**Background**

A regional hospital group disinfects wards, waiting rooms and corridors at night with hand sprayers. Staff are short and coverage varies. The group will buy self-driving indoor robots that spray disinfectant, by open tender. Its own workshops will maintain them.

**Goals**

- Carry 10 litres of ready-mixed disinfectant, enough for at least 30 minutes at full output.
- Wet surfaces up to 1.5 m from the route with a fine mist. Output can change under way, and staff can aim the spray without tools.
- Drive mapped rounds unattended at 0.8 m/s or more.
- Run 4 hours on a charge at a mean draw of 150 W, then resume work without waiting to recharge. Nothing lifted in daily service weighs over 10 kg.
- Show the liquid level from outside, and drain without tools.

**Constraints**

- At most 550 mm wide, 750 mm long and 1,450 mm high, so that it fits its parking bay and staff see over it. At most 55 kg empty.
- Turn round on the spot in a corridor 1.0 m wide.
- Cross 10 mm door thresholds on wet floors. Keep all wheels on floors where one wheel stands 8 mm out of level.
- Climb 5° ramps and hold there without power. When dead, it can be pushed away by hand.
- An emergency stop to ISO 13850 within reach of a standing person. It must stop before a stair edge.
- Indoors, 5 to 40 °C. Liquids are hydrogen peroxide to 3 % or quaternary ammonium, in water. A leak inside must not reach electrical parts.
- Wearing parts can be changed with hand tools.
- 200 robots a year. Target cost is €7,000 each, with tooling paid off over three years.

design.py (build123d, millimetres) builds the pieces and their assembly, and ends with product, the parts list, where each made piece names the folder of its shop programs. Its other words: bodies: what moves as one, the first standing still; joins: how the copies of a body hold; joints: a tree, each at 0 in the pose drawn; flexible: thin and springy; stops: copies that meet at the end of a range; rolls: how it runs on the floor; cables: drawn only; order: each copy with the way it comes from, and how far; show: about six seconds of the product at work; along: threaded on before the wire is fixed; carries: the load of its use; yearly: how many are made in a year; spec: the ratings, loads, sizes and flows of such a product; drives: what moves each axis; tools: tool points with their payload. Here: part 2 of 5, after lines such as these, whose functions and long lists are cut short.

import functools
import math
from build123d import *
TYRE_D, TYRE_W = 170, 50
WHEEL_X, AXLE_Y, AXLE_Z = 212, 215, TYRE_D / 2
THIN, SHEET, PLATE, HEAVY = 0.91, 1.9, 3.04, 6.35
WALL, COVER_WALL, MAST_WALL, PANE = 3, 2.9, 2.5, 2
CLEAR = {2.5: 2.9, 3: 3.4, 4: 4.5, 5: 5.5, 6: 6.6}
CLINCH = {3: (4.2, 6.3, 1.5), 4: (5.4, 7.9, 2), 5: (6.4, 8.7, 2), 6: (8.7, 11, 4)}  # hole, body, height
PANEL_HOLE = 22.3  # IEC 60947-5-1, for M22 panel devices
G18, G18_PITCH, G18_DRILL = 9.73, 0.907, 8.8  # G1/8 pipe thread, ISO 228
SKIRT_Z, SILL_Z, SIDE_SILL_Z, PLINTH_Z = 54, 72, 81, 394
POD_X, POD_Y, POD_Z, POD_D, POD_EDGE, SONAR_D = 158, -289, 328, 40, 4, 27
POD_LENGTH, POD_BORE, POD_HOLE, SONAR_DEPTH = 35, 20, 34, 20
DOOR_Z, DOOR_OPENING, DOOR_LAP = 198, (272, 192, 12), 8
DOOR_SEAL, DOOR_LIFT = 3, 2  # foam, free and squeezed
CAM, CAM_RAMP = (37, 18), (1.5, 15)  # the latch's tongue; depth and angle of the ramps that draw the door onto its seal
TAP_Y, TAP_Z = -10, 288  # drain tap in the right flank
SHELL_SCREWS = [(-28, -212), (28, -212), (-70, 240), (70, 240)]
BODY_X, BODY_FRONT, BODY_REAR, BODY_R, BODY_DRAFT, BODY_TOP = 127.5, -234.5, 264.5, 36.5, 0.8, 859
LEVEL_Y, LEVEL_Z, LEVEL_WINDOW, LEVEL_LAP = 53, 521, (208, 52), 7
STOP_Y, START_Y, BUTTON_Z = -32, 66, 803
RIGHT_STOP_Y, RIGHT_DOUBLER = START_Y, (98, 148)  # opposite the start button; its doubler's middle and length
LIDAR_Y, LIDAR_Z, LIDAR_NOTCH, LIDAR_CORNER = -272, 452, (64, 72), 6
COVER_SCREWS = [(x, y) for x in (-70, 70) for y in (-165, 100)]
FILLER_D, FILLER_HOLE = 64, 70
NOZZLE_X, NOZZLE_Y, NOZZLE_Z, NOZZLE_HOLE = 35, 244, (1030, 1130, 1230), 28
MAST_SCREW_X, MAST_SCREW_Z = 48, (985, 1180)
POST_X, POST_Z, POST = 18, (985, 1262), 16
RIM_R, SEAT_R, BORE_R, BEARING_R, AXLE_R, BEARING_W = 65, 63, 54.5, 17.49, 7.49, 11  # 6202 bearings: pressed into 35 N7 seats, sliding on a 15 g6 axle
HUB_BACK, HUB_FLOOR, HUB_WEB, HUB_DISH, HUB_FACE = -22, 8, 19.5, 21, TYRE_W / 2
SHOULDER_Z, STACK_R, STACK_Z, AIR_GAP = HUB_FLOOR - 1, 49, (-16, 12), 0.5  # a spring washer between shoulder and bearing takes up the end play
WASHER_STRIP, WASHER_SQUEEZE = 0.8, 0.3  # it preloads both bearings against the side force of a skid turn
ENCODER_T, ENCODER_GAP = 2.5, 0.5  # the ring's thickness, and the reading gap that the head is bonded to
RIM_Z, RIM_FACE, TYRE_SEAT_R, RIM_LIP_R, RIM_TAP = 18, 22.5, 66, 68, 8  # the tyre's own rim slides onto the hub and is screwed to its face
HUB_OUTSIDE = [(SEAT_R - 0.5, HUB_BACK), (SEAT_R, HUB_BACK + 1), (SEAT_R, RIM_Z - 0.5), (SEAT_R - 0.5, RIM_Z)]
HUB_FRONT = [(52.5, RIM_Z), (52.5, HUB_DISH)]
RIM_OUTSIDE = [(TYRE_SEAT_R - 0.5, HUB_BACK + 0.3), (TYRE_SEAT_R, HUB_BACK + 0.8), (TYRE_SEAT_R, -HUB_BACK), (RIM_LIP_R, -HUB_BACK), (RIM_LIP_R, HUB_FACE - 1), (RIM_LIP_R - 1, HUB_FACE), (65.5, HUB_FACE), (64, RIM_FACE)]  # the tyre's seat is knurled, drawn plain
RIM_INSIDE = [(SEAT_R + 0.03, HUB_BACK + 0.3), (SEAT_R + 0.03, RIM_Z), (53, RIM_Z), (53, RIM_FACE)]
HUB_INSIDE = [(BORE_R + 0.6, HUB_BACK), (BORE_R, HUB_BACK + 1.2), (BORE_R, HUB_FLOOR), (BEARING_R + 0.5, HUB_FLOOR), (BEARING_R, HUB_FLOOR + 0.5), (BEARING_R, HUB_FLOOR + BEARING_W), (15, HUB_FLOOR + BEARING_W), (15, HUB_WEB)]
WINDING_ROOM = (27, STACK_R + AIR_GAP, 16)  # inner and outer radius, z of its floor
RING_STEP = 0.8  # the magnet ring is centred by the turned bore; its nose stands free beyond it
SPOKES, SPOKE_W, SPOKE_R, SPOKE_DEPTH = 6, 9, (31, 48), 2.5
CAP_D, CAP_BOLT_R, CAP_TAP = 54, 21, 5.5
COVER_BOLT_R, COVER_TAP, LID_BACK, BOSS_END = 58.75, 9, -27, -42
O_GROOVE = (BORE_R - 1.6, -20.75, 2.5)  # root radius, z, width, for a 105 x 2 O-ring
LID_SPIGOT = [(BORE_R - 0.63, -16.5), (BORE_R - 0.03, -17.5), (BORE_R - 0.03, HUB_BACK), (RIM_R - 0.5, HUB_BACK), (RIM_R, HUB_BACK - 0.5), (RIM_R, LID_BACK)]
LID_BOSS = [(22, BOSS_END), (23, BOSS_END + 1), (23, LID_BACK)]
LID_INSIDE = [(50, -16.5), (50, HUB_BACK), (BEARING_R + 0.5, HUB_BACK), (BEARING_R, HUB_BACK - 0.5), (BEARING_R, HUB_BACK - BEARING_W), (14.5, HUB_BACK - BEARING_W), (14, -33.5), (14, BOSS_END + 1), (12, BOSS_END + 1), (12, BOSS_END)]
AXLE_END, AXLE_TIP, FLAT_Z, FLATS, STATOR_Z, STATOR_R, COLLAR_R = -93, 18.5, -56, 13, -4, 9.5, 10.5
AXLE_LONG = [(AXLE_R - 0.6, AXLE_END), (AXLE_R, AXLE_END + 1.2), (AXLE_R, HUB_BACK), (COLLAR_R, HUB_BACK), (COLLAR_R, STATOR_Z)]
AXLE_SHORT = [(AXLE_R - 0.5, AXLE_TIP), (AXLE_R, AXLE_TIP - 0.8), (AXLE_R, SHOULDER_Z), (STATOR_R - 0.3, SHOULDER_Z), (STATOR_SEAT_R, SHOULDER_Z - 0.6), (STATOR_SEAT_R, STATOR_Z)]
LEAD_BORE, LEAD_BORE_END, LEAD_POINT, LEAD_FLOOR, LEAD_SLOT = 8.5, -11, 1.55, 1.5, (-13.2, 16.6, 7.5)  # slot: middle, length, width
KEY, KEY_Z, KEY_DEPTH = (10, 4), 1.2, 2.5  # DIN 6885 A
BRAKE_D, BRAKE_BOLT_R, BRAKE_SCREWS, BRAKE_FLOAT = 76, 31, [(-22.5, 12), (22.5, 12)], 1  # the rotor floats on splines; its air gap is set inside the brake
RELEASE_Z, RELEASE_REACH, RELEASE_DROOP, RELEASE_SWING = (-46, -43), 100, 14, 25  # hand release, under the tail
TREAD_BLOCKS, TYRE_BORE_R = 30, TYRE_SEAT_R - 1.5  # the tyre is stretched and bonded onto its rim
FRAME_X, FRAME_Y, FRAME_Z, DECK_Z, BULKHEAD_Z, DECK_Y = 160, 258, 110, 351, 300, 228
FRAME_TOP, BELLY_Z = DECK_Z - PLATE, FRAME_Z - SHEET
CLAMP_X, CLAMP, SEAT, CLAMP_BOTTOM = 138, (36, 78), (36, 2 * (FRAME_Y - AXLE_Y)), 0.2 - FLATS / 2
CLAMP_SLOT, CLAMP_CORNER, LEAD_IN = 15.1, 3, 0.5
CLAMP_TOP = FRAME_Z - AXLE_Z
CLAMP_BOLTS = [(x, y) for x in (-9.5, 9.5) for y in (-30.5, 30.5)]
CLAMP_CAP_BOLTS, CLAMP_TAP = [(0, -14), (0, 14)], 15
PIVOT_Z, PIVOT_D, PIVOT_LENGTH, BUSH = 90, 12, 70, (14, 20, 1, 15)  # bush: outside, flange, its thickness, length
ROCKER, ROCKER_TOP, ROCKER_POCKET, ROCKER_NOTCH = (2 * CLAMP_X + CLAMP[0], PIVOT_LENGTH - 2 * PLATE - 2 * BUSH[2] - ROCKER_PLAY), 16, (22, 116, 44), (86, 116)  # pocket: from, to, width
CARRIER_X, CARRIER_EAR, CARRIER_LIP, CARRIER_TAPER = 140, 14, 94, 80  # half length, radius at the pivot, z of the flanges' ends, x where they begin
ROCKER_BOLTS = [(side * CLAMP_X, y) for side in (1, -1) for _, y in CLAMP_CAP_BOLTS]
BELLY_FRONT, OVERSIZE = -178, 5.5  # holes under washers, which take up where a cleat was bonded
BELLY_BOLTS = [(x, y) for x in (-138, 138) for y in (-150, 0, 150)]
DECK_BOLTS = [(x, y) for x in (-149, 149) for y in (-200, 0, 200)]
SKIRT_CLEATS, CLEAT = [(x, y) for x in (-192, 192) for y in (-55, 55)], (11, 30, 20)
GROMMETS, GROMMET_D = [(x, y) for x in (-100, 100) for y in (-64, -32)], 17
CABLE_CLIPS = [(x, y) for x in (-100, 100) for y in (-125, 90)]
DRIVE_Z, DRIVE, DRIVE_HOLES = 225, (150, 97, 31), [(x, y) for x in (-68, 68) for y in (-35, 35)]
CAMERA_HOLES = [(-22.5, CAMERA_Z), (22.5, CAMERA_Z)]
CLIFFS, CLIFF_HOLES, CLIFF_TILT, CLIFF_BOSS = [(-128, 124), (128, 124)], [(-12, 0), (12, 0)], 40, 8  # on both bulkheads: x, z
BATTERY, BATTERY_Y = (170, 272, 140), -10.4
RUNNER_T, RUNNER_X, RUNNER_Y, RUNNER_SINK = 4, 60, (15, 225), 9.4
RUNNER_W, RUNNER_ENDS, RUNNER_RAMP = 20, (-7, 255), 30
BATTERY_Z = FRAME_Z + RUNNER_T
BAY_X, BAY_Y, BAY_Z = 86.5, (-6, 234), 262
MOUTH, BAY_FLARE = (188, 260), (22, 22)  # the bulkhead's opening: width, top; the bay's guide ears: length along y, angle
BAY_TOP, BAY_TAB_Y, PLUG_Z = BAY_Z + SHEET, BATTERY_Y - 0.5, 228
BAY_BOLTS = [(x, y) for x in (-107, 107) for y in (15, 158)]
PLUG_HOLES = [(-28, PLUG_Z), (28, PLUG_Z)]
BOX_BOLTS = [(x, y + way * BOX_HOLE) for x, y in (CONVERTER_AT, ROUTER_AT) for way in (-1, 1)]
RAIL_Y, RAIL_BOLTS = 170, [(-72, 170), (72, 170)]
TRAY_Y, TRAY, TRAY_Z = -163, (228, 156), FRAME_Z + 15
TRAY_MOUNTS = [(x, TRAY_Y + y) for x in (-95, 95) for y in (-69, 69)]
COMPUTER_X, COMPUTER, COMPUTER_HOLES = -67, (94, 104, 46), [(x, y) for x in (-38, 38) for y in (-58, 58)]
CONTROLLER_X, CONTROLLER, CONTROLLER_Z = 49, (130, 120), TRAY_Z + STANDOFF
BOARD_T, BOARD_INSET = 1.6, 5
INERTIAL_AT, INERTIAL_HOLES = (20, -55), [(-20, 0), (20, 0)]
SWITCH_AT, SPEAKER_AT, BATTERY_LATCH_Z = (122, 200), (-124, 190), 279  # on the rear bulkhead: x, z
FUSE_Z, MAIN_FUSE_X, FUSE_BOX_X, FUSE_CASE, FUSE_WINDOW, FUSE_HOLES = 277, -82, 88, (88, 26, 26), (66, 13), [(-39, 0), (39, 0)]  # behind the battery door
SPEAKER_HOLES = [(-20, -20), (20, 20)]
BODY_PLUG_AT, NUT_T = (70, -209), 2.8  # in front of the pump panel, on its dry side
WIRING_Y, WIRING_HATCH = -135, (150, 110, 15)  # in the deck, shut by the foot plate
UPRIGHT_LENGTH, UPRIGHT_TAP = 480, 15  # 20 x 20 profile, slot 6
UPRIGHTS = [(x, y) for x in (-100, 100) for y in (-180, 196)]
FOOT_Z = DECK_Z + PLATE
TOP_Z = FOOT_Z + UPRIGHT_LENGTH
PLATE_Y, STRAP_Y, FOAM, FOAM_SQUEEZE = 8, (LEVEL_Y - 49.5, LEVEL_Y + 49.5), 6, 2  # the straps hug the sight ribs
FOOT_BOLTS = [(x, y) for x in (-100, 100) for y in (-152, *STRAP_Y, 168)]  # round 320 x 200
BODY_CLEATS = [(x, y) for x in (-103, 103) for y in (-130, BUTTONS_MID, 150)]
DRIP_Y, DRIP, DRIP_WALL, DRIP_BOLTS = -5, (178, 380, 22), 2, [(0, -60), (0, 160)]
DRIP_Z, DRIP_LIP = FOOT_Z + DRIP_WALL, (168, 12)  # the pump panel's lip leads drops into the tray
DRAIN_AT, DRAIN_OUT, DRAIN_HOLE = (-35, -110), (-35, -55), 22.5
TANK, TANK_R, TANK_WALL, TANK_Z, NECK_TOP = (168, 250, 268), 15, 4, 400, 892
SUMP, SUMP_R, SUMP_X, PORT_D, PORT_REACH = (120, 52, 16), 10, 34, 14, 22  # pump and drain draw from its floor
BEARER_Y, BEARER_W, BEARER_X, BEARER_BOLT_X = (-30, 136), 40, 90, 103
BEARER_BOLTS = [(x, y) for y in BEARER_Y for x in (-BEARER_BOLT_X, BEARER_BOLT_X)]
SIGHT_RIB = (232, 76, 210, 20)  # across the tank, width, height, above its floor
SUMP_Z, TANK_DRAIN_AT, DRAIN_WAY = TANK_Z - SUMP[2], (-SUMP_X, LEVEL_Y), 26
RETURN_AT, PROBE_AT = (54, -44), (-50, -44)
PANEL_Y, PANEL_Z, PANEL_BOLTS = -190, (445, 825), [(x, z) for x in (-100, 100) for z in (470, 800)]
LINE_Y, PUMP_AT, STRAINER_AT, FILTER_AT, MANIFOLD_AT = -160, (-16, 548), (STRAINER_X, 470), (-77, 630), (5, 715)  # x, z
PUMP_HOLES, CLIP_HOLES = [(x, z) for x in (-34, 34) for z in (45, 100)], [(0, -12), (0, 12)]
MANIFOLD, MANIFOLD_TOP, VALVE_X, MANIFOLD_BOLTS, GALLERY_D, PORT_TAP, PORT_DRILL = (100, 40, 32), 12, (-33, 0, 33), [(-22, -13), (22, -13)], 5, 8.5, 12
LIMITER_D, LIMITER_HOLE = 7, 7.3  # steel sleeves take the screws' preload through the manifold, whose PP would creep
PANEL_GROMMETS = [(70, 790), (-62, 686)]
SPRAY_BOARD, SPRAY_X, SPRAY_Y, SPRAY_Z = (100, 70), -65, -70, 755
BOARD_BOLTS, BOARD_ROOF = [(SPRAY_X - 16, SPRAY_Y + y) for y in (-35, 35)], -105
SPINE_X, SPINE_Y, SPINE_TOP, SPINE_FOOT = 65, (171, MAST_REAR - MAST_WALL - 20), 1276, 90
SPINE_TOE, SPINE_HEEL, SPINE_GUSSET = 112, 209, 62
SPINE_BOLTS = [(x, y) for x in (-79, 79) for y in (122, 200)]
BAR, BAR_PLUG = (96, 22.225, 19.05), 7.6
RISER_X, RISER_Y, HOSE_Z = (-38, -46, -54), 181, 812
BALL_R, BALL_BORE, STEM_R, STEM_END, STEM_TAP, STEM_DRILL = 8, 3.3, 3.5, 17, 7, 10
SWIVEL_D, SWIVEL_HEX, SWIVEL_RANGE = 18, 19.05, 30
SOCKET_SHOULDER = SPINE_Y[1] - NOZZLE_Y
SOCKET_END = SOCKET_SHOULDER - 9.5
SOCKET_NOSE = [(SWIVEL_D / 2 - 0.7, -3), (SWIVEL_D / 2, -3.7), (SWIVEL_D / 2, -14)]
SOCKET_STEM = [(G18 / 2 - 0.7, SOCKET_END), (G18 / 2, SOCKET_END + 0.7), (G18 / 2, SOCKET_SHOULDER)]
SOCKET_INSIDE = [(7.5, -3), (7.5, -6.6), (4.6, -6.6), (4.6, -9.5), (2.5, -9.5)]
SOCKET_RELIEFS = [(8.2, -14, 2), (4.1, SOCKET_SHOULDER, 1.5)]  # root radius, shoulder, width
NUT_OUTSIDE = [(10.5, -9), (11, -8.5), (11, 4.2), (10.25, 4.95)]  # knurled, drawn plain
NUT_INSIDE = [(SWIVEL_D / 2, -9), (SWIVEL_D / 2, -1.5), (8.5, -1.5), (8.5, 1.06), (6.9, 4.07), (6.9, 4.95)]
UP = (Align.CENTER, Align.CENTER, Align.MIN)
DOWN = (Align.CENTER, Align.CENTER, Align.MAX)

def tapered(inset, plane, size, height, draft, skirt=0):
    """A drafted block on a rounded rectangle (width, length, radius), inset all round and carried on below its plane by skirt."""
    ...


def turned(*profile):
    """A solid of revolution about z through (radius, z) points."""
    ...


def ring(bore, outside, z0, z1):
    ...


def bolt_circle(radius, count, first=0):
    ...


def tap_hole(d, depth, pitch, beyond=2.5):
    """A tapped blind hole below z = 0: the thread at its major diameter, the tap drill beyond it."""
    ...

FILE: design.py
def spoke_windows():
    with BuildSketch() as windows:
        Circle(SPOKE_R[1])
        Circle(SPOKE_R[0], mode=Mode.SUBTRACT)
        with PolarLocations(40, SPOKES):
            Rectangle(30, SPOKE_W, mode=Mode.SUBTRACT)
        fillet(windows.vertices(), 4)
    return windows.sketch


def make_hub():
    with BuildPart() as hub:
        add(turned(*HUB_OUTSIDE, *HUB_FRONT, (0, HUB_DISH), (0, HUB_WEB), *HUB_INSIDE[::-1]))
        add(ring(2 * WINDING_ROOM[0], 2 * BORE_R - RING_STEP, HUB_FLOOR, STACK_Z[1]), mode=Mode.SUBTRACT)
        add(ring(2 * WINDING_ROOM[0], 2 * WINDING_ROOM[1], HUB_FLOOR, WINDING_ROOM[2]), mode=Mode.SUBTRACT)
        with BuildSketch(Plane.XY.offset(HUB_DISH)):
            add(spoke_windows())
        extrude(amount=-SPOKE_DEPTH, mode=Mode.SUBTRACT)
        with Locations([(x, y, HUB_DISH) for x, y in bolt_circle(CAP_BOLT_R, 6)]):
            add(tap_hole(3, CAP_TAP, 0.5, 1.5), mode=Mode.SUBTRACT)
        with Locations([(x, y, RIM_Z) for x, y in bolt_circle(COVER_BOLT_R, 6)]):
            add(tap_hole(4, RIM_TAP, 0.7), mode=Mode.SUBTRACT)
        with Locations([(x, y, HUB_BACK) for x, y in bolt_circle(COVER_BOLT_R, 6)]):
            add(tap_hole(4, COVER_TAP, 0.7), rotation=(180, 0, 0), mode=Mode.SUBTRACT)
    return hub.part


def make_hub_cover():
    root, z, width = O_GROOVE
    with BuildPart() as cover:
        add(turned(*LID_SPIGOT, *LID_BOSS[::-1], *LID_INSIDE[::-1]))
        add(ring(2 * root, 2 * BORE_R + 2, z, z + width), mode=Mode.SUBTRACT)
        with Locations(bolt_circle(COVER_BOLT_R, 6)):
            Hole(CLEAR[4] / 2)
        with Locations(bolt_circle(BRAKE_BOLT_R, 3)):
            Hole(2)
    return cover.part


def make_magnet_ring():
    bore, seat, nose = STACK_R + AIR_GAP, BORE_R - 0.05, BORE_R - RING_STEP
    return turned((bore, STACK_Z[0]), (seat, STACK_Z[0]), (seat, HUB_FLOOR - 0.3), (nose, HUB_FLOOR - 0.3), (nose, STACK_Z[1]), (bore, STACK_Z[1]))


def make_rim():
    with BuildPart() as rim:
        add(turned(*RIM_OUTSIDE, *RIM_INSIDE[::-1]))
        with Locations([(x, y, RIM_FACE) for x, y in bolt_circle(COVER_BOLT_R, 6)]):
            CounterSinkHole(CLEAR[4] / 2, 4.5, counter_sink_angle=90)
    return rim.part


def make_hub_cap():
    with BuildPart() as cap:
        Cylinder(CAP_D / 2, SHEET, align=UP)
        with Locations(bolt_circle(CAP_BOLT_R, 6)):
            Hole(CLEAR[3] / 2)
    return cap.part


def make_axle():
    with BuildPart() as axle:
        add(turned((0, AXLE_END), *AXLE_LONG, *AXLE_SHORT[::-1], (0, AXLE_TIP)))
        add(turned((0, AXLE_END), (LEAD_BORE / 2, AXLE_END), (LEAD_BORE / 2, LEAD_BORE_END), (0, LEAD_BORE_END + LEAD_POINT)), mode=Mode.SUBTRACT)
        with Locations((FLATS / 2 + 2, 0, FLAT_Z), (-FLATS / 2 - 2, 0, FLAT_Z)):
            Box(4, 20, 40, align=DOWN, mode=Mode.SUBTRACT)
        with BuildSketch(Plane.XZ.offset(-LEAD_FLOOR)):
            with Locations((0, LEAD_SLOT[0])):
                SlotOverall(*LEAD_SLOT[1:], rotation=90)
        extrude(amount=-10, mode=Mode.SUBTRACT)
        with BuildSketch(Plane.YZ.offset(STATOR_R - KEY_DEPTH)):
            with Locations((0, KEY_Z)):
                SlotOverall(*KEY, rotation=90)
        extrude(amount=5, mode=Mode.SUBTRACT)
    return axle.part


def make_axle_clamp():
    with BuildPart() as clamp:
        with BuildSketch(Plane.XY.offset(CLAMP_BOTTOM)):
            RectangleRounded(*CLAMP, CLAMP_CORNER)
            with Locations(CLAMP_BOLTS):
                Circle(CLEAR[6] / 2, mode=Mode.SUBTRACT)
        extrude(amount=CLAMP_TOP - CLAMP_BOTTOM)
        with Locations((0, 0, FLATS / 2)):
            Box(50, CLAMP_SLOT, 20, align=DOWN, mode=Mode.SUBTRACT)
        chamfer(clamp.edges().filter_by(Axis.X).group_by(Axis.Z)[0].filter_by_position(Axis.Y, -10, 10), LEAD_IN)
        with Locations([(x, y, CLAMP_BOTTOM) for x, y in CLAMP_CAP_BOLTS]):
            add(tap_hole(6, CLAMP_TAP, 1, 3), rotation=(180, 0, 0), mode=Mode.SUBTRACT)
        with Locations([(0, y, z) for y, z in BRAKE_SCREWS]):
            Cylinder(CLEAR[4] / 2, 50, rotation=(0, 90, 0), mode=Mode.SUBTRACT)
    return clamp.part


def rocker_pocket(side):
    """The underside's pocket on one side, open to the rear where the motor's lead leaves."""
    start, end, width = ROCKER_POCKET
    with BuildSketch() as pocket:
        with Locations((side * (start + end) / 2, 0)):
            RectangleRounded(end - start, width, 8)
        with Locations((side * sum(ROCKER_NOTCH) / 2, ROCKER[1] / 2)):
            RectangleRounded(ROCKER_NOTCH[1] - ROCKER_NOTCH[0], ROCKER[1], 8)
    return pocket.sketch


def make_rocker():
    with BuildPart() as rocker:
        with BuildSketch(Plane.XY.offset(CLAMP_BOTTOM)):
            RectangleRounded(*ROCKER, CLAMP_CORNER)
        extrude(amount=ROCKER_TOP - CLAMP_BOTTOM)
        with BuildSketch(Plane.XY.offset(FLATS / 2)):
            for side in (1, -1):
                add(rocker_pocket(side))
                with Locations((side * CLAMP_X, 0)):
                    Rectangle(60, CLAMP_SLOT)
        extrude(amount=-20, mode=Mode.SUBTRACT)
        chamfer(rocker.edges().filter_by(Axis.X).group_by(Axis.Z)[0].filter_by_position(Axis.Y, -10, 10), LEAD_IN)
        with Locations([(x, y, CLAMP_BOTTOM) for x, y in ROCKER_BOLTS]):
            add(tap_hole(6, CLAMP_TAP, 1, 3), rotation=(180, 0, 0), mode=Mode.SUBTRACT)
        with Locations((0, 0, PIVOT_Z - AXLE_Z)):
            Cylinder(BUSH[0] / 2, 2 * ROCKER[1], rotation=(90, 0, 0), mode=Mode.SUBTRACT)
    return rocker.part


def plate(outline, thickness, holes=(), corner=6):
    """A flat plate on a rounded rectangle, with holes as (places, diameter)."""
    with BuildPart() as part:
        with BuildSketch():
            RectangleRounded(*outline, corner)
            for places, d in holes:
                with Locations(places):
                    Circle(d / 2, mode=Mode.SUBTRACT)
        extrude(amount=thickness)
    return part.part


def make_clamp_cap():
    return plate((CLAMP[0], 46), HEAVY, [(CLAMP_CAP_BOLTS, CLEAR[6])], CLAMP_CORNER)


def make_axle_seat():
    return plate(SEAT, HEAVY, [(CLAMP_BOLTS, 6)], CLAMP_CORNER)


def make_tyre():
    r, half = TYRE_D / 2, TYRE_W / 2
    with BuildPart() as tyre:
        with BuildSketch(Plane.XZ) as section:
            with BuildLine():
                Polyline((TYRE_BORE_R, 0), (TYRE_BORE_R, -HUB_BACK), (RIM_LIP_R + 0.5, -HUB_BACK), (RIM_LIP_R + 3, half), (r - 11, half))
                ThreePointArc((r - 11, half), (r - 4.5, half - 3), (r - 1.2, half - 9))
                TangentArc((r, 0), (r - 1.2, half - 9), tangent=(0, 1))
                mirror(about=Plane.XZ)
            make_face()
            with Locations((r, -10), (r, 0), (r, 10)):
                Rectangle(5, 2.2, mode=Mode.SUBTRACT)
        revolve(axis=Axis.Z)
        with BuildSketch(Plane.XY.offset(13), Plane.XY.offset(-half - 1)):
            with PolarLocations(r, TREAD_BLOCKS):
                Rectangle(9, 3)
        extrude(amount=half - 12, mode=Mode.SUBTRACT)
    return tyre.part


def make_stator():
    back, front = STACK_Z
    windings = [(29, back - 1), (31, back - 3), (45, back - 3), (47, back), (STACK_R, back), (STACK_R, front), (47, front), (45, front + 3), (31, front + 3), (29, front + 1)]
    with BuildPart() as stator:
        add(turned((STATOR_R, STATOR_Z), (14, STATOR_Z), (14, -2), (29, -2), *windings, (29, 4), (14, 4), (14, 6), (COLLAR_R, 6), (COLLAR_R, SHOULDER_Z), (STATOR_R, SHOULDER_Z)))
        with PolarLocations(STACK_R, 27):
            Box(3, 2, 40, mode=Mode.SUBTRACT)
        with Locations((STATOR_R, 0)):
            Box(3.6, KEY[1], 20, mode=Mode.SUBTRACT)
        with Locations((0, 20, -2)):
            Box(12, 8, 10, align=DOWN)
    return stator.part


def make_key():
    with BuildPart() as key:
        with BuildSketch():
            SlotOverall(*KEY)
        extrude(amount=KEY[1])
    return key.part


def make_spring_washer():
    """A curved washer, drawn at its free height into the shoulder and the bearing that it presses on."""
    low, high = SHOULDER_Z - WASHER_SQUEEZE / 2, HUB_FLOOR + WASHER_SQUEEZE / 2
    with BuildPart() as washer:
        with BuildSketch(Plane.XZ):
            with BuildLine():
                ThreePointArc((-COLLAR_R, high - WASHER_STRIP), (0, low), (COLLAR_R, high - WASHER_STRIP))
                ThreePointArc((-COLLAR_R, high), (0, low + WASHER_STRIP), (COLLAR_R, high))
                for x in (-COLLAR_R, COLLAR_R):
                    Line((x, high - WASHER_STRIP), (x, high))
            make_face()
        extrude(amount=COLLAR_R, both=True)
        add(ring(15.3, 20.8, low - 1, high + 1), mode=Mode.INTERSECT)
    return washer.part


def make_encoder_head():
    face = HUB_BACK + ENCODER_T + ENCODER_GAP
    with BuildPart() as head:
        with Locations((0, -21, face)):
            Box(8, 6, -2 - face, align=UP)
            Box(14, 7, 1.6, align=UP)
    return head.part


def make_brake_disc():
    with BuildPart() as disc:
        add(ring(46.1, BRAKE_D - 2, LID_BACK - 4, LID_BACK))
        with BuildSketch(Plane.XY.offset(LID_BACK)):
            Circle(24.5)
            with PolarLocations(24.5, 18):
                Rectangle(3, 4)
            Circle(23.05, mode=Mode.SUBTRACT)
        extrude(amount=BOSS_END - LID_BACK)
        with Locations([Location((x, y, LID_BACK - 4), (180, 0, 0)) for x, y in bolt_circle(BRAKE_BOLT_R, 3)]):
            CounterSinkHole(CLEAR[4] / 2, 4.5, counter_sink_angle=90)
    return disc.part


def make_brake_body():
    face = LID_BACK - 4 - BRAKE_FLOAT
    with BuildPart() as body:
        add(turned((8, FLAT_Z + 5), (BRAKE_D / 2 - 1, FLAT_Z + 5), (BRAKE_D / 2, FLAT_Z + 6), (BRAKE_D / 2, face), (26.5, face), (26.5, BOSS_END - BRAKE_FLOAT), (8, BOSS_END - BRAKE_FLOAT)))
        add(ring(BRAKE_D - 6, BRAKE_D + 2, *RELEASE_Z), mode=Mode.SUBTRACT)
        with Locations((0, 0, FLAT_Z)):
            add(plate((38, 58), 5, [([(0, 0)], 16)]))
        with Locations([(-z, y, FLAT_Z) for y, z in BRAKE_SCREWS]):
            Cylinder(2, 11, align=UP, mode=Mode.SUBTRACT)
    return body.part


def make_release_lever():
    """A cam ring in the brake's groove: trodden down, it lifts the armature and stays there in a detent."""
    with BuildPart() as lever:
        with BuildSketch(Plane.XY.offset(RELEASE_Z[0] + 0.1)):
            Circle(BRAKE_D / 2 + 3)
            with Locations((RELEASE_REACH / 2, 0)):
                SlotCenterToCenter(RELEASE_REACH, 12)
            Circle(BRAKE_D / 2 - 2.9, mode=Mode.SUBTRACT)
        extrude(amount=RELEASE_Z[1] - RELEASE_Z[0] - 0.2)
        with Locations((RELEASE_REACH, 0, RELEASE_Z[0] + 0.1)):
            Cylinder(5, 25, align=DOWN)
    return lever.part


# ================================================================ Chassis


def bent(points, thickness=SHEET, radii=None):
    """The section of a bent sheet from the corners of its mid-line; the inside radius is one thickness unless given."""
    points = [Vector(p) for p in points]
    lefts = [Vector(0, 0, 1).cross(b - a).normalized() for a, b in zip(points, points[1:])]
    mitres = [lefts[0], *((a + b) / (1 + a.dot(b)) for a, b in zip(lefts, lefts[1:])), lefts[-1]]
    left, right = ([p + m * way * thickness / 2 for p, m in zip(points, mitres)] for way in (1, -1))
    with BuildSketch() as section:
        with BuildLine():
            Polyline(*right, *left[::-1], close=True)
        make_face()
        for k, (a, b) in enumerate(zip(lefts, lefts[1:]), 1):
            inside, outside = (left[k], right[k]) if a.cross(b).Z > 0 else (right[k], left[k])
            radius = radii[k - 1] if radii else thickness
            fillet(section.vertices().sort_by_distance(inside)[0], radius)
            fillet(section.vertices().sort_by_distance(outside)[0], radius + thickness)
    return section.sketch


def pierce(plane, *holes, reach=5):
    """Cuts holes, as (places, diameter), through the sheet that lies on a plane."""
    with BuildSketch(plane) as pattern:
        for places, d in holes:
            with Locations(places):
                Circle(d / 2)
    extrude(pattern.sketch, amount=reach, both=True, mode=Mode.SUBTRACT)


def shifted(places, by):
    return [(x + by[0], y + by[1]) for x, y in places]


def board_holes(size):
    return [(i * (size[0] / 2 - BOARD_INSET), j * (size[1] / 2 - BOARD_INSET)) for i in (-1, 1) for j in (-1, 1)]


H = SHEET / 2
FRAME_GROMMET_Z = TAP_Z - 2  # the drain hose crosses the right frame there
RUNNER_BOLTS = [(x, y) for x in (-RUNNER_X, RUNNER_X) for y in RUNNER_Y]


def make_side_frame():
    with BuildPart() as frame:
        with BuildSketch(Plane.XZ):
            add(bent([(118, FRAME_Z + H), (FRAME_X - H, FRAME_Z + H), (FRAME_X - H, FRAME_TOP - H), (141, FRAME_TOP - H)]))
        extrude(amount=FRAME_Y, both=True)
        with BuildSketch(Plane.YZ.offset(FRAME_X + 1)):
            with Locations((-DECK_Y - 30, BULKHEAD_Z + 40), (DECK_Y + 30, BULKHEAD_Z + 40)):
                RectangleRounded(60, 80, 5)
            with Locations((-150, DRIVE_Z), (150, DRIVE_Z)):
                RectangleRounded(110, 150, 15)
        extrude(amount=-30, mode=Mode.SUBTRACT)
        pierce(Plane.YZ.offset(FRAME_X), (shifted(DRIVE_HOLES, (0, DRIVE_Z)), CLEAR[4]), ([(-TAP_Y, FRAME_GROMMET_Z)], GROMMET_D))
        pierce(Plane.XY.offset(FRAME_Z), (shifted(CLAMP_BOLTS, (CLAMP_X, -AXLE_Y)) + shifted(CLAMP_BOLTS, (CLAMP_X, AXLE_Y)), CLEAR[6]), (BELLY_BOLTS[3:], CLINCH[5][0]))
        pierce(Plane.XY.offset(FRAME_TOP), (DECK_BOLTS[3:], CLINCH[5][0]))
    return frame.part


def make_axle_carrier():
    """A channel under the front of the frame, whose flanges deepen into ears for the rocker's pivot."""
    h, ear = PLATE / 2, PIVOT_LENGTH / 2 - PLATE / 2
    with BuildPart() as carrier:
        with BuildSketch(Plane.YZ):
            add(bent([(-ear, PIVOT_Z - CARRIER_EAR), (-ear, FRAME_Z - h), (ear, FRAME_Z - h), (ear, PIVOT_Z - CARRIER_EAR)], PLATE))
        extrude(amount=CARRIER_X, both=True)
        with BuildSketch(Plane.XZ):
            Polygon((CARRIER_EAR, PIVOT_Z - CARRIER_EAR), (CARRIER_X, PIVOT_Z - CARRIER_EAR), (CARRIER_X, CARRIER_LIP), (CARRIER_TAPER, CARRIER_LIP), align=None)
            mirror(about=Plane.YZ)
        extrude(amount=PIVOT_LENGTH, both=True, mode=Mode.SUBTRACT)
        pierce(Plane.XZ, ([(0, PIVOT_Z)], PIVOT_D + 0.1), reach=PIVOT_LENGTH)
        pierce(Plane.XY.offset(FRAME_Z), (shifted(TRAY_MOUNTS[::2], (0, AXLE_Y)), CLEAR[4]))
    return carrier.part


def bulkhead(way):
    """A cross plate that laps the ends of both side frames, with a stiffening flange between them."""
    with BuildPart() as wall:
        with BuildSketch(Plane.YZ):
            add(bent([(way * (FRAME_Y + H), BULKHEAD_Z - 20), (way * (FRAME_Y + H), BULKHEAD_Z - H), (way * (FRAME_Y - 16), BULKHEAD_Z - H)]))
        extrude(amount=FRAME_X - 12, both=True)
        with BuildSketch(Plane.XZ.offset(-way * (FRAME_Y + H))):
            with Locations((0, FRAME_Z)):
                RectangleRounded(2 * FRAME_X + 8, BULKHEAD_Z - FRAME_Z - 6, 3, align=(Align.CENTER, Align.MIN))
        extrude(amount=H, both=True)
        pierce(Plane.XZ.offset(-way * FRAME_Y), (CLIFFS, CLIFF_BOSS), ([spot for at in CLIFFS for spot in shifted(CLIFF_HOLES, at)], CLEAR[3]))
    return wall.part


def make_front_bulkhead():
    with BuildPart() as wall:
        add(bulkhead(-1))
        with BuildSketch(Plane.XZ.offset(FRAME_Y)):
            with Locations((-92, 183), (92, 183)):
                RectangleRounded(116, 100, 10)
        extrude(amount=5, both=True, mode=Mode.SUBTRACT)
        pierce(Plane.XZ.offset(FRAME_Y), (CAMERA_HOLES, CLEAR[3]))
    return wall.part


def make_rear_bulkhead():
    with BuildPart() as wall:
        add(bulkhead(1))
        with BuildSketch(Plane.XZ.offset(-FRAME_Y)):
            with Locations((0, FRAME_Z)):
                RectangleRounded(MOUTH[0], 2 * (MOUTH[1] - FRAME_Z), 4)
            with Locations((MAIN_FUSE_X, FUSE_Z), (FUSE_BOX_X, FUSE_Z)):
                RectangleRounded(*FUSE_WINDOW, 3)
                with Locations(FUSE_HOLES):
                    Circle(CLEAR[4] / 2)
        extrude(amount=5, both=True, mode=Mode.SUBTRACT)
        grille = shifted([(0, 0), *bolt_circle(8, 6), *bolt_circle(16, 12)], SPEAKER_AT)
        pierce(Plane.XZ.offset(-FRAME_Y), ([SWITCH_AT, (0, BATTERY_LATCH_Z)], PANEL_HOLE), (shifted(SPEAKER_HOLES, SPEAKER_AT), CLEAR[3]), (grille, 4))
    return wall.part


def make_belly_plate():
    with BuildPart() as belly:
        with BuildSketch(Plane.YZ):
            add(bent([(BELLY_FRONT, FRAME_Z - H), (FRAME_Y, FRAME_Z - H), (FRAME_Y, FRAME_Z - 16)]))
        extrude(amount=112, both=True)
        with BuildSketch(Plane.XY.offset(BELLY_Z)):
            RectangleRounded(2 * FRAME_X - 8, 332, 8)
            RectangleRounded(402, 150, 8)
        extrude(amount=SHEET)
        with BuildSketch(Plane.XY.offset(BELLY_Z)):
            with Locations((0, BELLY_FRONT + 44)), GridLocations(75, 14, 2, 4):
                SlotOverall(60, 5)
        extrude(amount=SHEET, mode=Mode.SUBTRACT)
        pierce(
            Plane.XY.offset(BELLY_Z), (BELLY_BOLTS, CLEAR[5]), (SKIRT_CLEATS, OVERSIZE), (TRAY_MOUNTS[1::2] + CABLE_CLIPS, CLEAR[4]), (BAY_BOLTS + RUNNER_BOLTS, CLINCH[4][0]),
            (shifted(INERTIAL_HOLES, INERTIAL_AT), CLINCH[3][0]), (GROMMETS + [DRAIN_OUT], GROMMET_D),
        )
    return belly.part


def make_deck():
    with BuildPart() as deck:
        with Locations((0, 14)):
            add(plate((2 * FRAME_X, 2 * DECK_Y + 28), PLATE, corner=12))
        with BuildSketch():
            with Locations((0, WIRING_Y)):
                RectangleRounded(*WIRING_HATCH)
        extrude(amount=PLATE, mode=Mode.SUBTRACT)
        pierce(
            Plane.XY, (DECK_BOLTS, CLEAR[5]), (FOOT_BOLTS, CLINCH[6][0]), (SHELL_SCREWS + DRIP_BOLTS + BEARER_BOLTS, CLINCH[4][0]),
            (UPRIGHTS, 11), ([BODY_PLUG_AT], PANEL_HOLE), ([TANK_DRAIN_AT], DRAIN_WAY),
        )
    return deck.part


def make_battery_bay():
    length, angle = BAY_FLARE
    ear = [(BAY_X + H, BAY_Y[1] - 5), (BAY_X + H, BAY_Y[1] + 2), (BAY_X + H + (length - 2) * math.tan(math.radians(angle)), BAY_Y[1] + length)]
    with BuildPart() as bay:
        side = [(BAY_X + H, BAY_Z + H), (BAY_X + H, FRAME_Z + H), (114, FRAME_Z + H)]
        with BuildSketch(Plane.XZ.offset(-BAY_Y[1])):
            add(bent([(-x, z) for x, z in side[::-1]] + side))
        extrude(amount=BAY_Y[1] - BAY_Y[0])
        for way in (1, -1):
            with BuildSketch(Plane.XY.offset(FRAME_Z + 8)):
                add(bent([(way * x, y) for x, y in ear]))
            extrude(amount=BAY_Z - FRAME_Z - 16)
        with BuildSketch(Plane.YZ):
            add(bent([(BAY_Y[0] + 5, BAY_Z + H), (BAY_TAB_Y - H, BAY_Z + H), (BAY_TAB_Y - H, PLUG_Z - 22)]))
        extrude(amount=40, both=True)
        with BuildSketch(Plane.XZ.offset(-BAY_TAB_Y)):
            with Locations((0, PLUG_Z)):
                RectangleRounded(37, 17, 3)
        extrude(amount=3, mode=Mode.SUBTRACT)
        pierce(Plane.XZ.offset(-BAY_TAB_Y), (PLUG_HOLES, CLEAR[4]), reach=3)
        pierce(Plane.XY.offset(BAY_Z), (BOX_BOLTS + RAIL_BOLTS, CLINCH[4][0]))
        pierce(Plane.XY.offset(FRAME_Z), (BAY_BOLTS + CABLE_CLIPS[1::2], CLEAR[4]))
    return bay.part


def make_runner():
    """Its rear end is a ramp down to the sill."""
    front, rear = RUNNER_ENDS
    with BuildPart() as runner:
        with BuildSketch(Plane.YZ):
            Polygon((front, 0), (rear, 0), (rear - RUNNER_T / math.tan(math.radians(RUNNER_RAMP)), RUNNER_T), (front, RUNNER_T), align=None)
        extrude(amount=RUNNER_W / 2, both=True)
        with Locations([(0, y, RUNNER_T) for y in RUNNER_Y]):
            CounterSinkHole(CLEAR[4] / 2, RUNNER_SINK / 2, counter_sink_angle=90)
    return runner.part


def make_electronics_tray():
    return plate(TRAY, SHEET, [(shifted(TRAY_MOUNTS, (0, -TRAY_Y)), CLEAR[4]), (shifted(COMPUTER_HOLES, (COMPUTER_X, 0)), CLINCH[4][0]), (shifted(board_holes(CONTROLLER), (CONTROLLER_X, 0)), CLINCH[3][0])])


def make_controller_board():
    return plate(CONTROLLER, BOARD_T, [(board_holes(CONTROLLER), 3.2)], 3)


def make_spray_board():
    return plate(SPRAY_BOARD, BOARD_T, [(board_holes(SPRAY_BOARD), 3.2)], 3)


LIDAR_HOLES = [(x, y) for x in (-20, 20) for y in (-20, 20)]  # 40 x 40, M3
BRACKET_Y, LIDAR_LEAD = BODY_FRONT + WALL + 3.5, (0, LIDAR_Z - 18)


def make_lidar_bracket():
    h = PLATE / 2
    with BuildPart() as bracket:
        with BuildSketch(Plane.YZ):
            add(bent([(-202, PLINTH_Z + h), (BRACKET_Y, PLINTH_Z + h), (BRACKET_Y, LIDAR_Z + h), (LIDAR_Y - 26, LIDAR_Z + h)], PLATE))
        extrude(amount=40, both=True)
        with Locations((-40, BRACKET_Y, LIDAR_Z - 6), (40, BRACKET_Y, LIDAR_Z - 6)):
            Box(28, 150, 20, align=UP, mode=Mode.SUBTRACT)
        pierce(Plane.XY.offset(PLINTH_Z), (SHELL_SCREWS[:2], CLEAR[4]))
        pierce(Plane.XY.offset(LIDAR_Z), (shifted(LIDAR_HOLES, (0, LIDAR_Y)), CLEAR[3]))
        pierce(Plane.XZ.offset(-BRACKET_Y), ([LIDAR_LEAD], GROMMET_D))
    return bracket.part


def make_latch_cam(ramped=True):
    (length, width), (depth, angle) = CAM, CAM_RAMP
    with BuildPart() as cam:
        with BuildSketch():
            with Locations(((length - width) / 2, 0)):
                SlotOverall(length, width)
            Rectangle(6.3, 6.3, mode=Mode.SUBTRACT)
        extrude(amount=-SHEET)
        if ramped:
            with BuildSketch(Plane.YZ):
                Polygon((width / 2, -depth), (width / 2, 0), (width / 2 - depth / math.tan(math.radians(angle)), 0), align=None)
                mirror(about=Plane.YZ)
            extrude(amount=length, both=True, mode=Mode.SUBTRACT)
    return cam.part


# ================================================================ Body frame and liquid system

SLOT = [(10, -3.1), (8.2, -3.1), (8.2, -5.5), (6.6, -5.5), (4.2, -3.1), (4.2, 3.1), (6.6, 5.5), (8.2, 5.5), (8.2, 3.1), (10, 3.1), (10, 9), (9, 10)]
PROFILE_OUTLINE = [(x * c - y * s, x * s + y * c) for c, s in ((1, 0), (0, 1), (-1, 0), (0, -1)) for x, y in SLOT]


def make_upright():
    with BuildPart() as upright:
        with BuildSketch():
            Polygon(*PROFILE_OUTLINE, align=None)
            Circle(2.5, mode=Mode.SUBTRACT)
        extrude(amount=UPRIGHT_LENGTH)
        with Locations((0, 0, 0), (0, 0, UPRIGHT_LENGTH - UPRIGHT_TAP)):
            Cylinder(3, UPRIGHT_TAP, align=UP, mode=Mode.SUBTRACT)
    return upright.part


def make_foot_plate():
    with BuildPart() as foot:
        with BuildSketch():
            with Locations((0, PLATE_Y)):
                RectangleRounded(222, 400, 8)
        extrude(amount=PLATE)
        pierce(Plane.XY, (FOOT_BOLTS + UPRIGHTS, CLEAR[6]), (DRIP_BOLTS + BEARER_BOLTS, CLEAR[4]), ([DRAIN_AT], 34), ([TANK_DRAIN_AT], DRAIN_WAY))
    return foot.part


def make_top_plate():
    with BuildPart() as top:
        with BuildSketch():
            with Locations((0, PLATE_Y + 3)):
                RectangleRounded(222, 406, 8)
            with Locations((102, STOP_Y), (102, START_Y), (-102, RIGHT_STOP_Y)):
                RectangleRounded(72, 46, 8, mode=Mode.SUBTRACT)
            with Locations((RISER_X[1], RISER_Y)):
                SlotOverall(32, 16, mode=Mode.SUBTRACT)
            with Locations((0, -80)):
                RectangleRounded(100, 120, 15, mode=Mode.SUBTRACT)
        extrude(amount=PLATE)
        pierce(Plane.XY, (UPRIGHTS, CLEAR[6]), (BOARD_BOLTS, CLEAR[4]), (SPINE_BOLTS, CLINCH[6][0]), (BODY_CLEATS + COVER_SCREWS, CLINCH[4][0]), ([(0, LEVEL_Y)], FILLER_D + 4))
    return top.part


def make_pump_panel():
    with BuildPart() as panel:
        with Locations((0, sum(PANEL_Z) / 2)):
            add(plate((220, PANEL_Z[1] - PANEL_Z[0]), SHEET))
        with BuildSketch(Plane.YZ):
            add(bent([(PANEL_Z[0] + 5, H), (PANEL_Z[0] - 3, H), (PANEL_Z[0] - 3 - DRIP_LIP[1], H - DRIP_LIP[1])]))
        extrude(amount=DRIP_LIP[0] / 2, both=True)
        pierce(
            Plane.XY, (PANEL_BOLTS, CLEAR[5]), (shifted(PUMP_HOLES, PUMP_AT) + shifted(MANIFOLD_BOLTS, MANIFOLD_AT), CLINCH[4][0]), (PANEL_GROMMETS, GROMMET_D),
            (shifted(CLIP_HOLES, STRAINER_AT) + shifted(CLIP_HOLES, FILTER_AT), CLEAR[4]),
        )
    return panel.part


def make_board_bracket():
    """Its back, roof and front flange keep spray from the plumbing off the board."""
    half, foot = SPRAY_BOARD[0] / 2 + 5, SPRAY_Z - SPRAY_BOARD[1] / 2 - 5
    with BuildPart() as bracket:
        with BuildSketch(Plane.XZ.offset(-SPRAY_Y)):
            add(bent([(BOARD_ROOF, TOP_Z - H), (SPRAY_X - H, TOP_Z - H), (SPRAY_X - H, foot)]))
        extrude(amount=half, both=True)
        with BuildSketch(Plane.XY.offset(foot)):
            add(bent([(SPRAY_X - H, SPRAY_Y), (SPRAY_X - H, SPRAY_Y - half - 4), (BOARD_ROOF, SPRAY_Y - half - 4)]))
        extrude(amount=TOP_Z - 8 - foot)
        pierce(Plane.XY.offset(TOP_Z), (BOARD_BOLTS, CLINCH[4][0]))
        pierce(Plane.YZ.offset(SPRAY_X), (shifted(board_holes(SPRAY_BOARD), (SPRAY_Y, SPRAY_Z)), CLINCH[3][0]))
    return bracket.part


NOZZLES = [(x, z) for z in NOZZLE_Z for x in (-NOZZLE_X, NOZZLE_X)]
MAST_SCREWS = [(x, z) for z in MAST_SCREW_Z for x in (-MAST_SCREW_X, MAST_SCREW_X)]
POSTS = [(x, z) for z in POST_Z for x in (-POST_X, POST_X)]


def make_mast_spine():
    floor, web = TOP_Z + PLATE, SPINE_Y[1] - H
    with BuildPart() as spine:
        with BuildSketch(Plane.XY.offset(floor + 6)):
            add(bent([(H - SPINE_X, SPINE_Y[0]), (H - SPINE_X, web), (SPINE_X - H, web), (SPINE_X - H, SPINE_Y[0])]))
        extrude(amount=SPINE_TOP - floor - 6)
        for side in (1, -1):
            with BuildSketch(Plane.XZ.offset(-SPINE_TOE)):
                add(bent([(side * (SPINE_X - H), floor + 12), (side * (SPINE_X - H), floor + H), (side * SPINE_FOOT, floor + H)]))
            extrude(amount=SPINE_TOE - SPINE_HEEL)
            with BuildSketch(Plane.YZ.offset(side * (SPINE_X - H))):
                Polygon((SPINE_TOE, floor + 12), (SPINE_Y[0], floor + 12), (SPINE_Y[0], floor + SPINE_GUSSET), align=None)
            extrude(amount=H, both=True)
        pierce(Plane.XY.offset(floor), (SPINE_BOLTS, CLEAR[6]))
        pierce(Plane.XZ.offset(-web), (NOZZLES, 10), (MAST_SCREWS, CLINCH[4][0]), (POSTS, CLEAR[4]))
    return spine.part


DRIP_HOLES = [(DRIP_BOLTS, CLEAR[4]), ([DRAIN_AT], DRAIN_HOLE), ([TANK_DRAIN_AT], GROMMET_D)]


def drip_form(inset):
    """The tray as a solid, the right way up, its floor at z = 0."""
    with BuildPart() as form:
        add(tapered(inset, Plane((0, 0, DRIP[2]), (1, 0, 0), (0, 0, -1)), (*DRIP[:2], 16), DRIP[2] - inset, 4, skirt=10))
        fillet(form.edges().group_by(Axis.Z)[0], 7 - inset)
    return form.part


def make_drip_tray():
    with BuildPart() as tray:
        add(drip_form(0))
        add(drip_form(DRIP_WALL), mode=Mode.SUBTRACT)
        split(bisect_by=Plane.XY.offset(DRIP[2]), keep=Keep.BOTTOM)
        pierce(Plane.XY, *((shifted(spots, (0, -DRIP_Y)), d) for spots, d in DRIP_HOLES))
    return tray.part


def make_tank_bearer(drilled=True):
    """A bridge over the drip tray, which holds the tank's sump clear of it."""
    h = PLATE / 2
    half = [(110, FOOT_Z + h), (BEARER_X + h, FOOT_Z + h), (BEARER_X + h, TANK_Z - h)]
    with BuildPart() as bearer:
        with BuildSketch(Plane.XZ):
            add(bent(half + [(-x, z) for x, z in half[::-1]], PLATE))
        extrude(amount=BEARER_W / 2, both=True)
        if drilled:
            pierce(Plane.XY.offset(FOOT_Z), ([(-BEARER_BOLT_X, 0), (BEARER_BOLT_X, 0)], CLEAR[4]))
    return bearer.part


def tank_form(inset, neck):
    """The tank as one solid: a box, a sight rib on each side between the straps, the sump and the filler neck."""
    across, width, height, above = SIGHT_RIB
    with BuildPart() as rib:
        with Locations((0, 0, above + height / 2)):
            Box(across - 2 * inset, width - 2 * inset, height - 2 * inset)
        fillet(rib.edges(), TANK_R - inset)
    with BuildPart() as sump:
        Box(SUMP[0] - 2 * inset, SUMP[1] - 2 * inset, 2 * (SUMP[2] - inset) + 40, align=UP)
        fillet(sump.edges(), SUMP_R - inset)
    with BuildPart() as form:
        with Locations((0, 0, TANK[2] / 2)):
            Box(*(size - 2 * inset for size in TANK))
        fillet(form.edges(), TANK_R - inset)
        add(rib.part)
        with Locations((0, 0, inset - SUMP[2])):
            add(sump.part)
        with Locations((0, 0, TANK[2] / 2)):
            Cylinder(FILLER_D / 2 - inset, neck - TANK[2] / 2, align=UP)
        walls = form.faces().filter_by(GeomType.PLANE).filter_by(lambda face: face.inner_wires())
        fillet([edge for face in walls for edge in face.inner_wires().edges()], 2.5 + inset)
    return form.part

TANK_PORTS = [*(((x, 0, -SUMP[2]), (0, 0, 1)) for x in (SUMP_X, -SUMP_X)), *(((x, y - LEVEL_Y, TANK[2]), (0, 0, -1)) for x, y in (RETURN_AT, PROBE_AT))]


def make_tank():
    with BuildPart() as tank:
        add(tank_form(0, NECK_TOP - TANK_Z))
        add(tank_form(TANK_WALL, NECK_TOP - TANK_Z + 1), mode=Mode.SUBTRACT)
        with Locations([Plane(at, z_dir=way).location for at, way in TANK_PORTS]):
            Cylinder(PORT_D / 2, 4 * TANK_WALL, mode=Mode.SUBTRACT)
    return tank.part


STRAP_W, STRAP_Z = 20, TANK_Z + TANK[2] + FOAM - FOAM_SQUEEZE


def make_tank_strap():
    """A hoop over the tank, which presses it down through a foam strip."""
    h = THIN / 2
    half = [(110, FOOT_Z + h), (DRIP[0] / 2 + 1.5, FOOT_Z + h), (TANK[0] / 2 + h - 0.4, STRAP_Z + h)]
    with BuildPart() as strap:
        with BuildSketch(Plane.XZ):
            add(bent(half + [(-x, z) for x, z in half[::-1]], THIN, (THIN, TANK_R, TANK_R, THIN)))
        extrude(amount=STRAP_W / 2, both=True)
        pierce(Plane.XY.offset(FOOT_Z), ([(x, 0) for x, y in FOOT_BOLTS if y == STRAP_Y[0]], CLEAR[6]))
    return strap.part


def pipe_port():
    return tap_hole(G18, PORT_TAP, G18 - G18_DRILL, PORT_DRILL - PORT_TAP)


MANIFOLD_MID = (0, PANEL_Y - LINE_Y + MANIFOLD[1] / 2, MANIFOLD_TOP - MANIFOLD[2] / 2)
MANIFOLD_PORTS = [((x, 0, MANIFOLD_TOP), (0, 0, 1)) for x in VALVE_X] + [((way * MANIFOLD[0] / 2, 0, 0), (way, 0, 0)) for way in (-1, 1)]
BAR_PORTS = [((x, 0, 0), (0, 1, 0)) for x in (-NOZZLE_X, NOZZLE_X)] + [((0, -BAR[1], 0), (0, -1, 0))]


def make_manifold():
    with BuildPart() as block:
        with Locations(MANIFOLD_MID):
            Box(*MANIFOLD)
        Cylinder(GALLERY_D / 2, MANIFOLD[0], rotation=(0, 90, 0), mode=Mode.SUBTRACT)
        with Locations([Plane(at, z_dir=out).location for at, out in MANIFOLD_PORTS]):
            add(pipe_port(), mode=Mode.SUBTRACT)
        pierce(Plane.XZ, (MANIFOLD_BOLTS, LIMITER_HOLE), reach=MANIFOLD[1])
    return block.part


def make_nozzle_bar():
    with BuildPart() as bar:
        with Locations((0, -BAR[1] / 2)):
            Box(*BAR)
            Cylinder(GALLERY_D / 2, BAR[0], rotation=(0, 90, 0), mode=Mode.SUBTRACT)
            with Locations((-BAR[0] / 2, 0), (BAR[0] / 2, 0)):
                Cylinder(3, 2 * BAR_PLUG, rotation=(0, 90, 0), mode=Mode.SUBTRACT)
        with Locations([Plane(at, z_dir=out).location for at, out in BAR_PORTS]):
            add(pipe_port(), mode=Mode.SUBTRACT)
    return bar.part


def make_nozzle_socket():
    with BuildPart() as socket:
        with BuildSketch(Plane.XY.offset(SOCKET_SHOULDER)):
            RegularPolygon(SWIVEL_HEX / 2, 6, major_radius=False)
        extrude(amount=SOCKET_NOSE[-1][1] - SOCKET_SHOULDER)
        add(turned((0, SOCKET_END), *SOCKET_STEM, (SWIVEL_D / 2, SOCKET_SHOULDER), *SOCKET_NOSE[::-1], (0, SOCKET_NOSE[0][1])))
        add(turned((0, SOCKET_INSIDE[0][1]), *SOCKET_INSIDE, (SOCKET_INSIDE[-1][0], SOCKET_END), (0, SOCKET_END)), mode=Mode.SUBTRACT)
        for (root, z, width), way in zip(SOCKET_RELIEFS, (1, -1)):
            add(ring(2 * root, 30, z, z + way * width), mode=Mode.SUBTRACT)
    return socket.part


def make_nozzle_ball():
    with BuildPart() as ball:
        Sphere(BALL_R)
        Cylinder(STEM_R, STEM_END, align=UP)
        Cylinder(BALL_BORE / 2, 3 * STEM_END, mode=Mode.SUBTRACT)
        with Locations((0, 0, STEM_END)):
            add(tap_hole(5, STEM_TAP, 0.8, STEM_DRILL - STEM_TAP), mode=Mode.SUBTRACT)
    return ball.part


def make_nozzle_nut():
    return turned(*NUT_OUTSIDE, *NUT_INSIDE[::-1])


# ================================================================ Bought parts, to their outside sizes

HEADS = {"cap": {3: (5.5, 3, 2.5), 4: (7, 4, 3), 5: (8.5, 5, 4), 6: (10, 6, 5)}, "button": {3: (5.7, 1.65, 2), 4: (7.6, 2.2, 2.5), 5: (9.5, 2.75, 3), 6: (10.5, 3.3, 4)}, "sunk": {4: (9, 0, 2.5)}, "pan": {2.9: (5.5, 2.4, 2)}}


@functools.cache
def make_screw(kind, d, length):
    head, high, key = HEADS[kind][d]
    crown = {"cap": [(d / 2, 0), (head / 2, 0), (head / 2, 0.9 * high), (0.45 * head, high)], "sunk": [(d / 2, (d - head) / 2), (head / 2, 0)]}
    dome = [(d / 2, 0), (head / 2, 0), (head / 2, 0.2 * high), (0.42 * head, 0.62 * high), (0.65 * key, high)]
    with BuildPart() as screw:
        add(turned((0, -length), (0.38 * d, -length), (d / 2, 0.12 * d - length), *crown.get(kind, dome), (0, high)))
        with BuildSketch(Plane.XY.offset(high)):
            RegularPolygon(key / 2, 6, major_radius=False)
        extrude(amount=-0.45 * d, mode=Mode.SUBTRACT)
    return screw.part


@functools.cache
def make_clinch_nut(d):
    hole, body, high = CLINCH[d]
    return turned((d / 2, -0.9), (hole / 2, -0.9), (hole / 2, 0), (body / 2, 0), (body / 2, high), (d / 2, high))


def hexagon(flats, z0, z1, bore=0):
    with BuildPart() as part:
        with BuildSketch(Plane.XY.offset(z0)):
            RegularPolygon(flats / 2, 6, major_radius=False)
            if bore:
                Circle(bore / 2, mode=Mode.SUBTRACT)
        extrude(amount=z1 - z0)
    return part.part


def make_spacer(length):
    with BuildPart() as spacer:
        add(hexagon(7, 0, length))
        Cylinder(2, 6, align=DOWN)
        with Locations((0, 0, length)):
            Hole(2, 10)
    return spacer.part


def make_shoulder_screw():  # ISO 7379, 12 x 70 with M10
    r = PIVOT_D / 2 - 0.02
    with BuildPart() as screw:
        add(turned((0, -PIVOT_LENGTH - 16), (4, -PIVOT_LENGTH - 16), (5, -PIVOT_LENGTH - 15), (5, -PIVOT_LENGTH), (r, -PIVOT_LENGTH), (r, 0), (9, 0), (9, 8), (8, 9), (0, 9)))
        add(hexagon(6, 4, 9), mode=Mode.SUBTRACT)
    return screw.part


def make_pivot_bush():
    outside, flange, thick, length = BUSH
    bore, r = PIVOT_D / 2 + 0.01, outside / 2 + 0.02
    return turned((bore, thick - length), (r - 0.5, thick - length), (r, 2 * thick - length), (r, 0), (flange / 2, 0), (flange / 2, thick), (bore, thick))


def make_o_ring(bore, cord):
    with BuildPart() as seal:
        Torus((bore + cord) / 2, cord / 2)
    return seal.part


def make_grommet(sheet):
    return turned((6.5, -2), (GROMMET_D / 2 - 0.5, -2), (GROMMET_D / 2 + 1, 0), (GROMMET_D / 2, 0), (GROMMET_D / 2, sheet), (10, sheet), (10, sheet + 2), (6.5, sheet + 2))


def make_tight_grommet(bore, hole, wall):
    """Seals round what passes through a wall below z = 0."""
    r, lip = hole / 2, hole / 2 + 2
    return turned((bore / 2, -wall - 2), (r, -wall - 2), (lip, -wall), (r, -wall), (r, 0), (lip + 1, 0), (lip + 1, 2), (bore / 2, 2))


def make_door_seal():
    width, height, corner = DOOR_OPENING
    with BuildPart() as seal:
        with BuildSketch():
            for grow, mode in ((DOOR_LAP - 1, Mode.ADD), (1, Mode.SUBTRACT)):
                RectangleRounded(width + 2 * grow, height + 2 * grow, corner + grow, mode=mode)
        extrude(amount=-DOOR_SEAL)
    return seal.part


def make_sensor_bush():
    """Squeezed between the tank's wall and the probe."""
    r = PORT_D / 2 + 0.3
    return turned((3.8, -TANK_WALL - 2), (8, -TANK_WALL - 2), (8, -TANK_WALL), (r, -TANK_WALL), (r, 0), (11, 0), (11, 2), (3.8, 2))


def make_sonar_sleeve():
    """Grips the sensor, and seals in its pod by two ribs."""
    r = SONAR_D / 2
    ribs = [point for z in (-15, -5) for point in ((r - 0.1, z - 1.5), (r + 0.3, z - 0.5), (r + 0.3, z + 0.5), (r - 0.1, z + 1.5))]
    return turned((11.2, -SONAR_DEPTH), (r - 0.1, -SONAR_DEPTH), *ribs, (r - 0.1, 0), (r - 1, 1), (11.2, 1))


def make_cable_clip():
    with BuildPart() as clip:
        with Locations((0, 0, -29)):
            add(plate((12, 10), 29, corner=2))
        with BuildSketch(Plane.XZ):
            with Locations((0, -18.6)):
                SlotOverall(16, 7, rotation=90)
            with Locations((5, -18)):
                Rectangle(6, 2.5)
        extrude(amount=5, both=True, mode=Mode.SUBTRACT)
        Cylinder(2, 9, align=DOWN, mode=Mode.SUBTRACT)
    return clip.part


def make_slot_nut():
    with BuildPart() as nut:
        with BuildSketch(Plane.XZ):
            Polygon((-2.9, -0.3), (-2.9, -1.8), (-5, -1.8), (-5, -3.4), (-3.4, -5), (3.4, -5), (5, -3.4), (5, -1.8), (2.9, -1.8), (2.9, -0.3), align=None)
        extrude(amount=5, both=True)
        Hole(2.5)
    return nut.part


def case(size, flange=None, holes=(), d=4, fins=0, tapped=0):
    """An electric unit's case on z = 0: with a flange and clearance holes, or with holes tapped so deep in its back."""
    with BuildPart() as unit:
        add(plate(size[:2], size[2], corner=min(3, size[0] / 4)))
        if flange:
            add(plate(flange, 2, corner=3))
        if fins:
            with Locations((0, 0, size[2])), GridLocations(size[0] / (fins + 1), 0, fins, 1):
                Box(size[0] / (fins + 1) / 2, size[1], 6, align=DOWN, mode=Mode.SUBTRACT)
        with Locations(list(holes)):
            Cylinder((d if tapped else CLEAR[d]) / 2, tapped or 2, align=UP, mode=Mode.SUBTRACT)
    return unit.part


def make_battery():
    with BuildPart() as pack:
        Box(*BATTERY, align=(Align.CENTER, Align.MIN, Align.MIN))
        fillet(pack.edges().filter_by(Axis.Y), 6)
        chamfer(pack.edges().group_by(Axis.Y)[0], 3)
        with Locations((0, 0, PLUG_Z - BATTERY_Z)):
            Box(36.4, 30, 16.4, mode=Mode.SUBTRACT)
        with Locations([(x, 0, z - BATTERY_Z) for x, z in PLUG_HOLES]):
            Cylinder(5, 8, rotation=(90, 0, 0), mode=Mode.SUBTRACT)
        with BuildSketch(Plane((0, BATTERY[1], BATTERY[2] / 2))):
            RectangleRounded(120, 56, 12)
            RectangleRounded(104, 42, 6, mode=Mode.SUBTRACT)
            split(bisect_by=Plane.XZ, keep=Keep.BOTTOM)
        extrude(amount=9, both=True)
    return pack.part


def make_battery_plug():
    with BuildPart() as plug:
        add(case((68, 24, 22), holes=[(x, 0) for x, _ in PLUG_HOLES], tapped=9))
        with BuildSketch():
            RectangleRounded(36, 16, 3)
        extrude(amount=-17.4)
        chamfer(plug.edges().group_by(Axis.Z)[0], 2)
    return plug.part
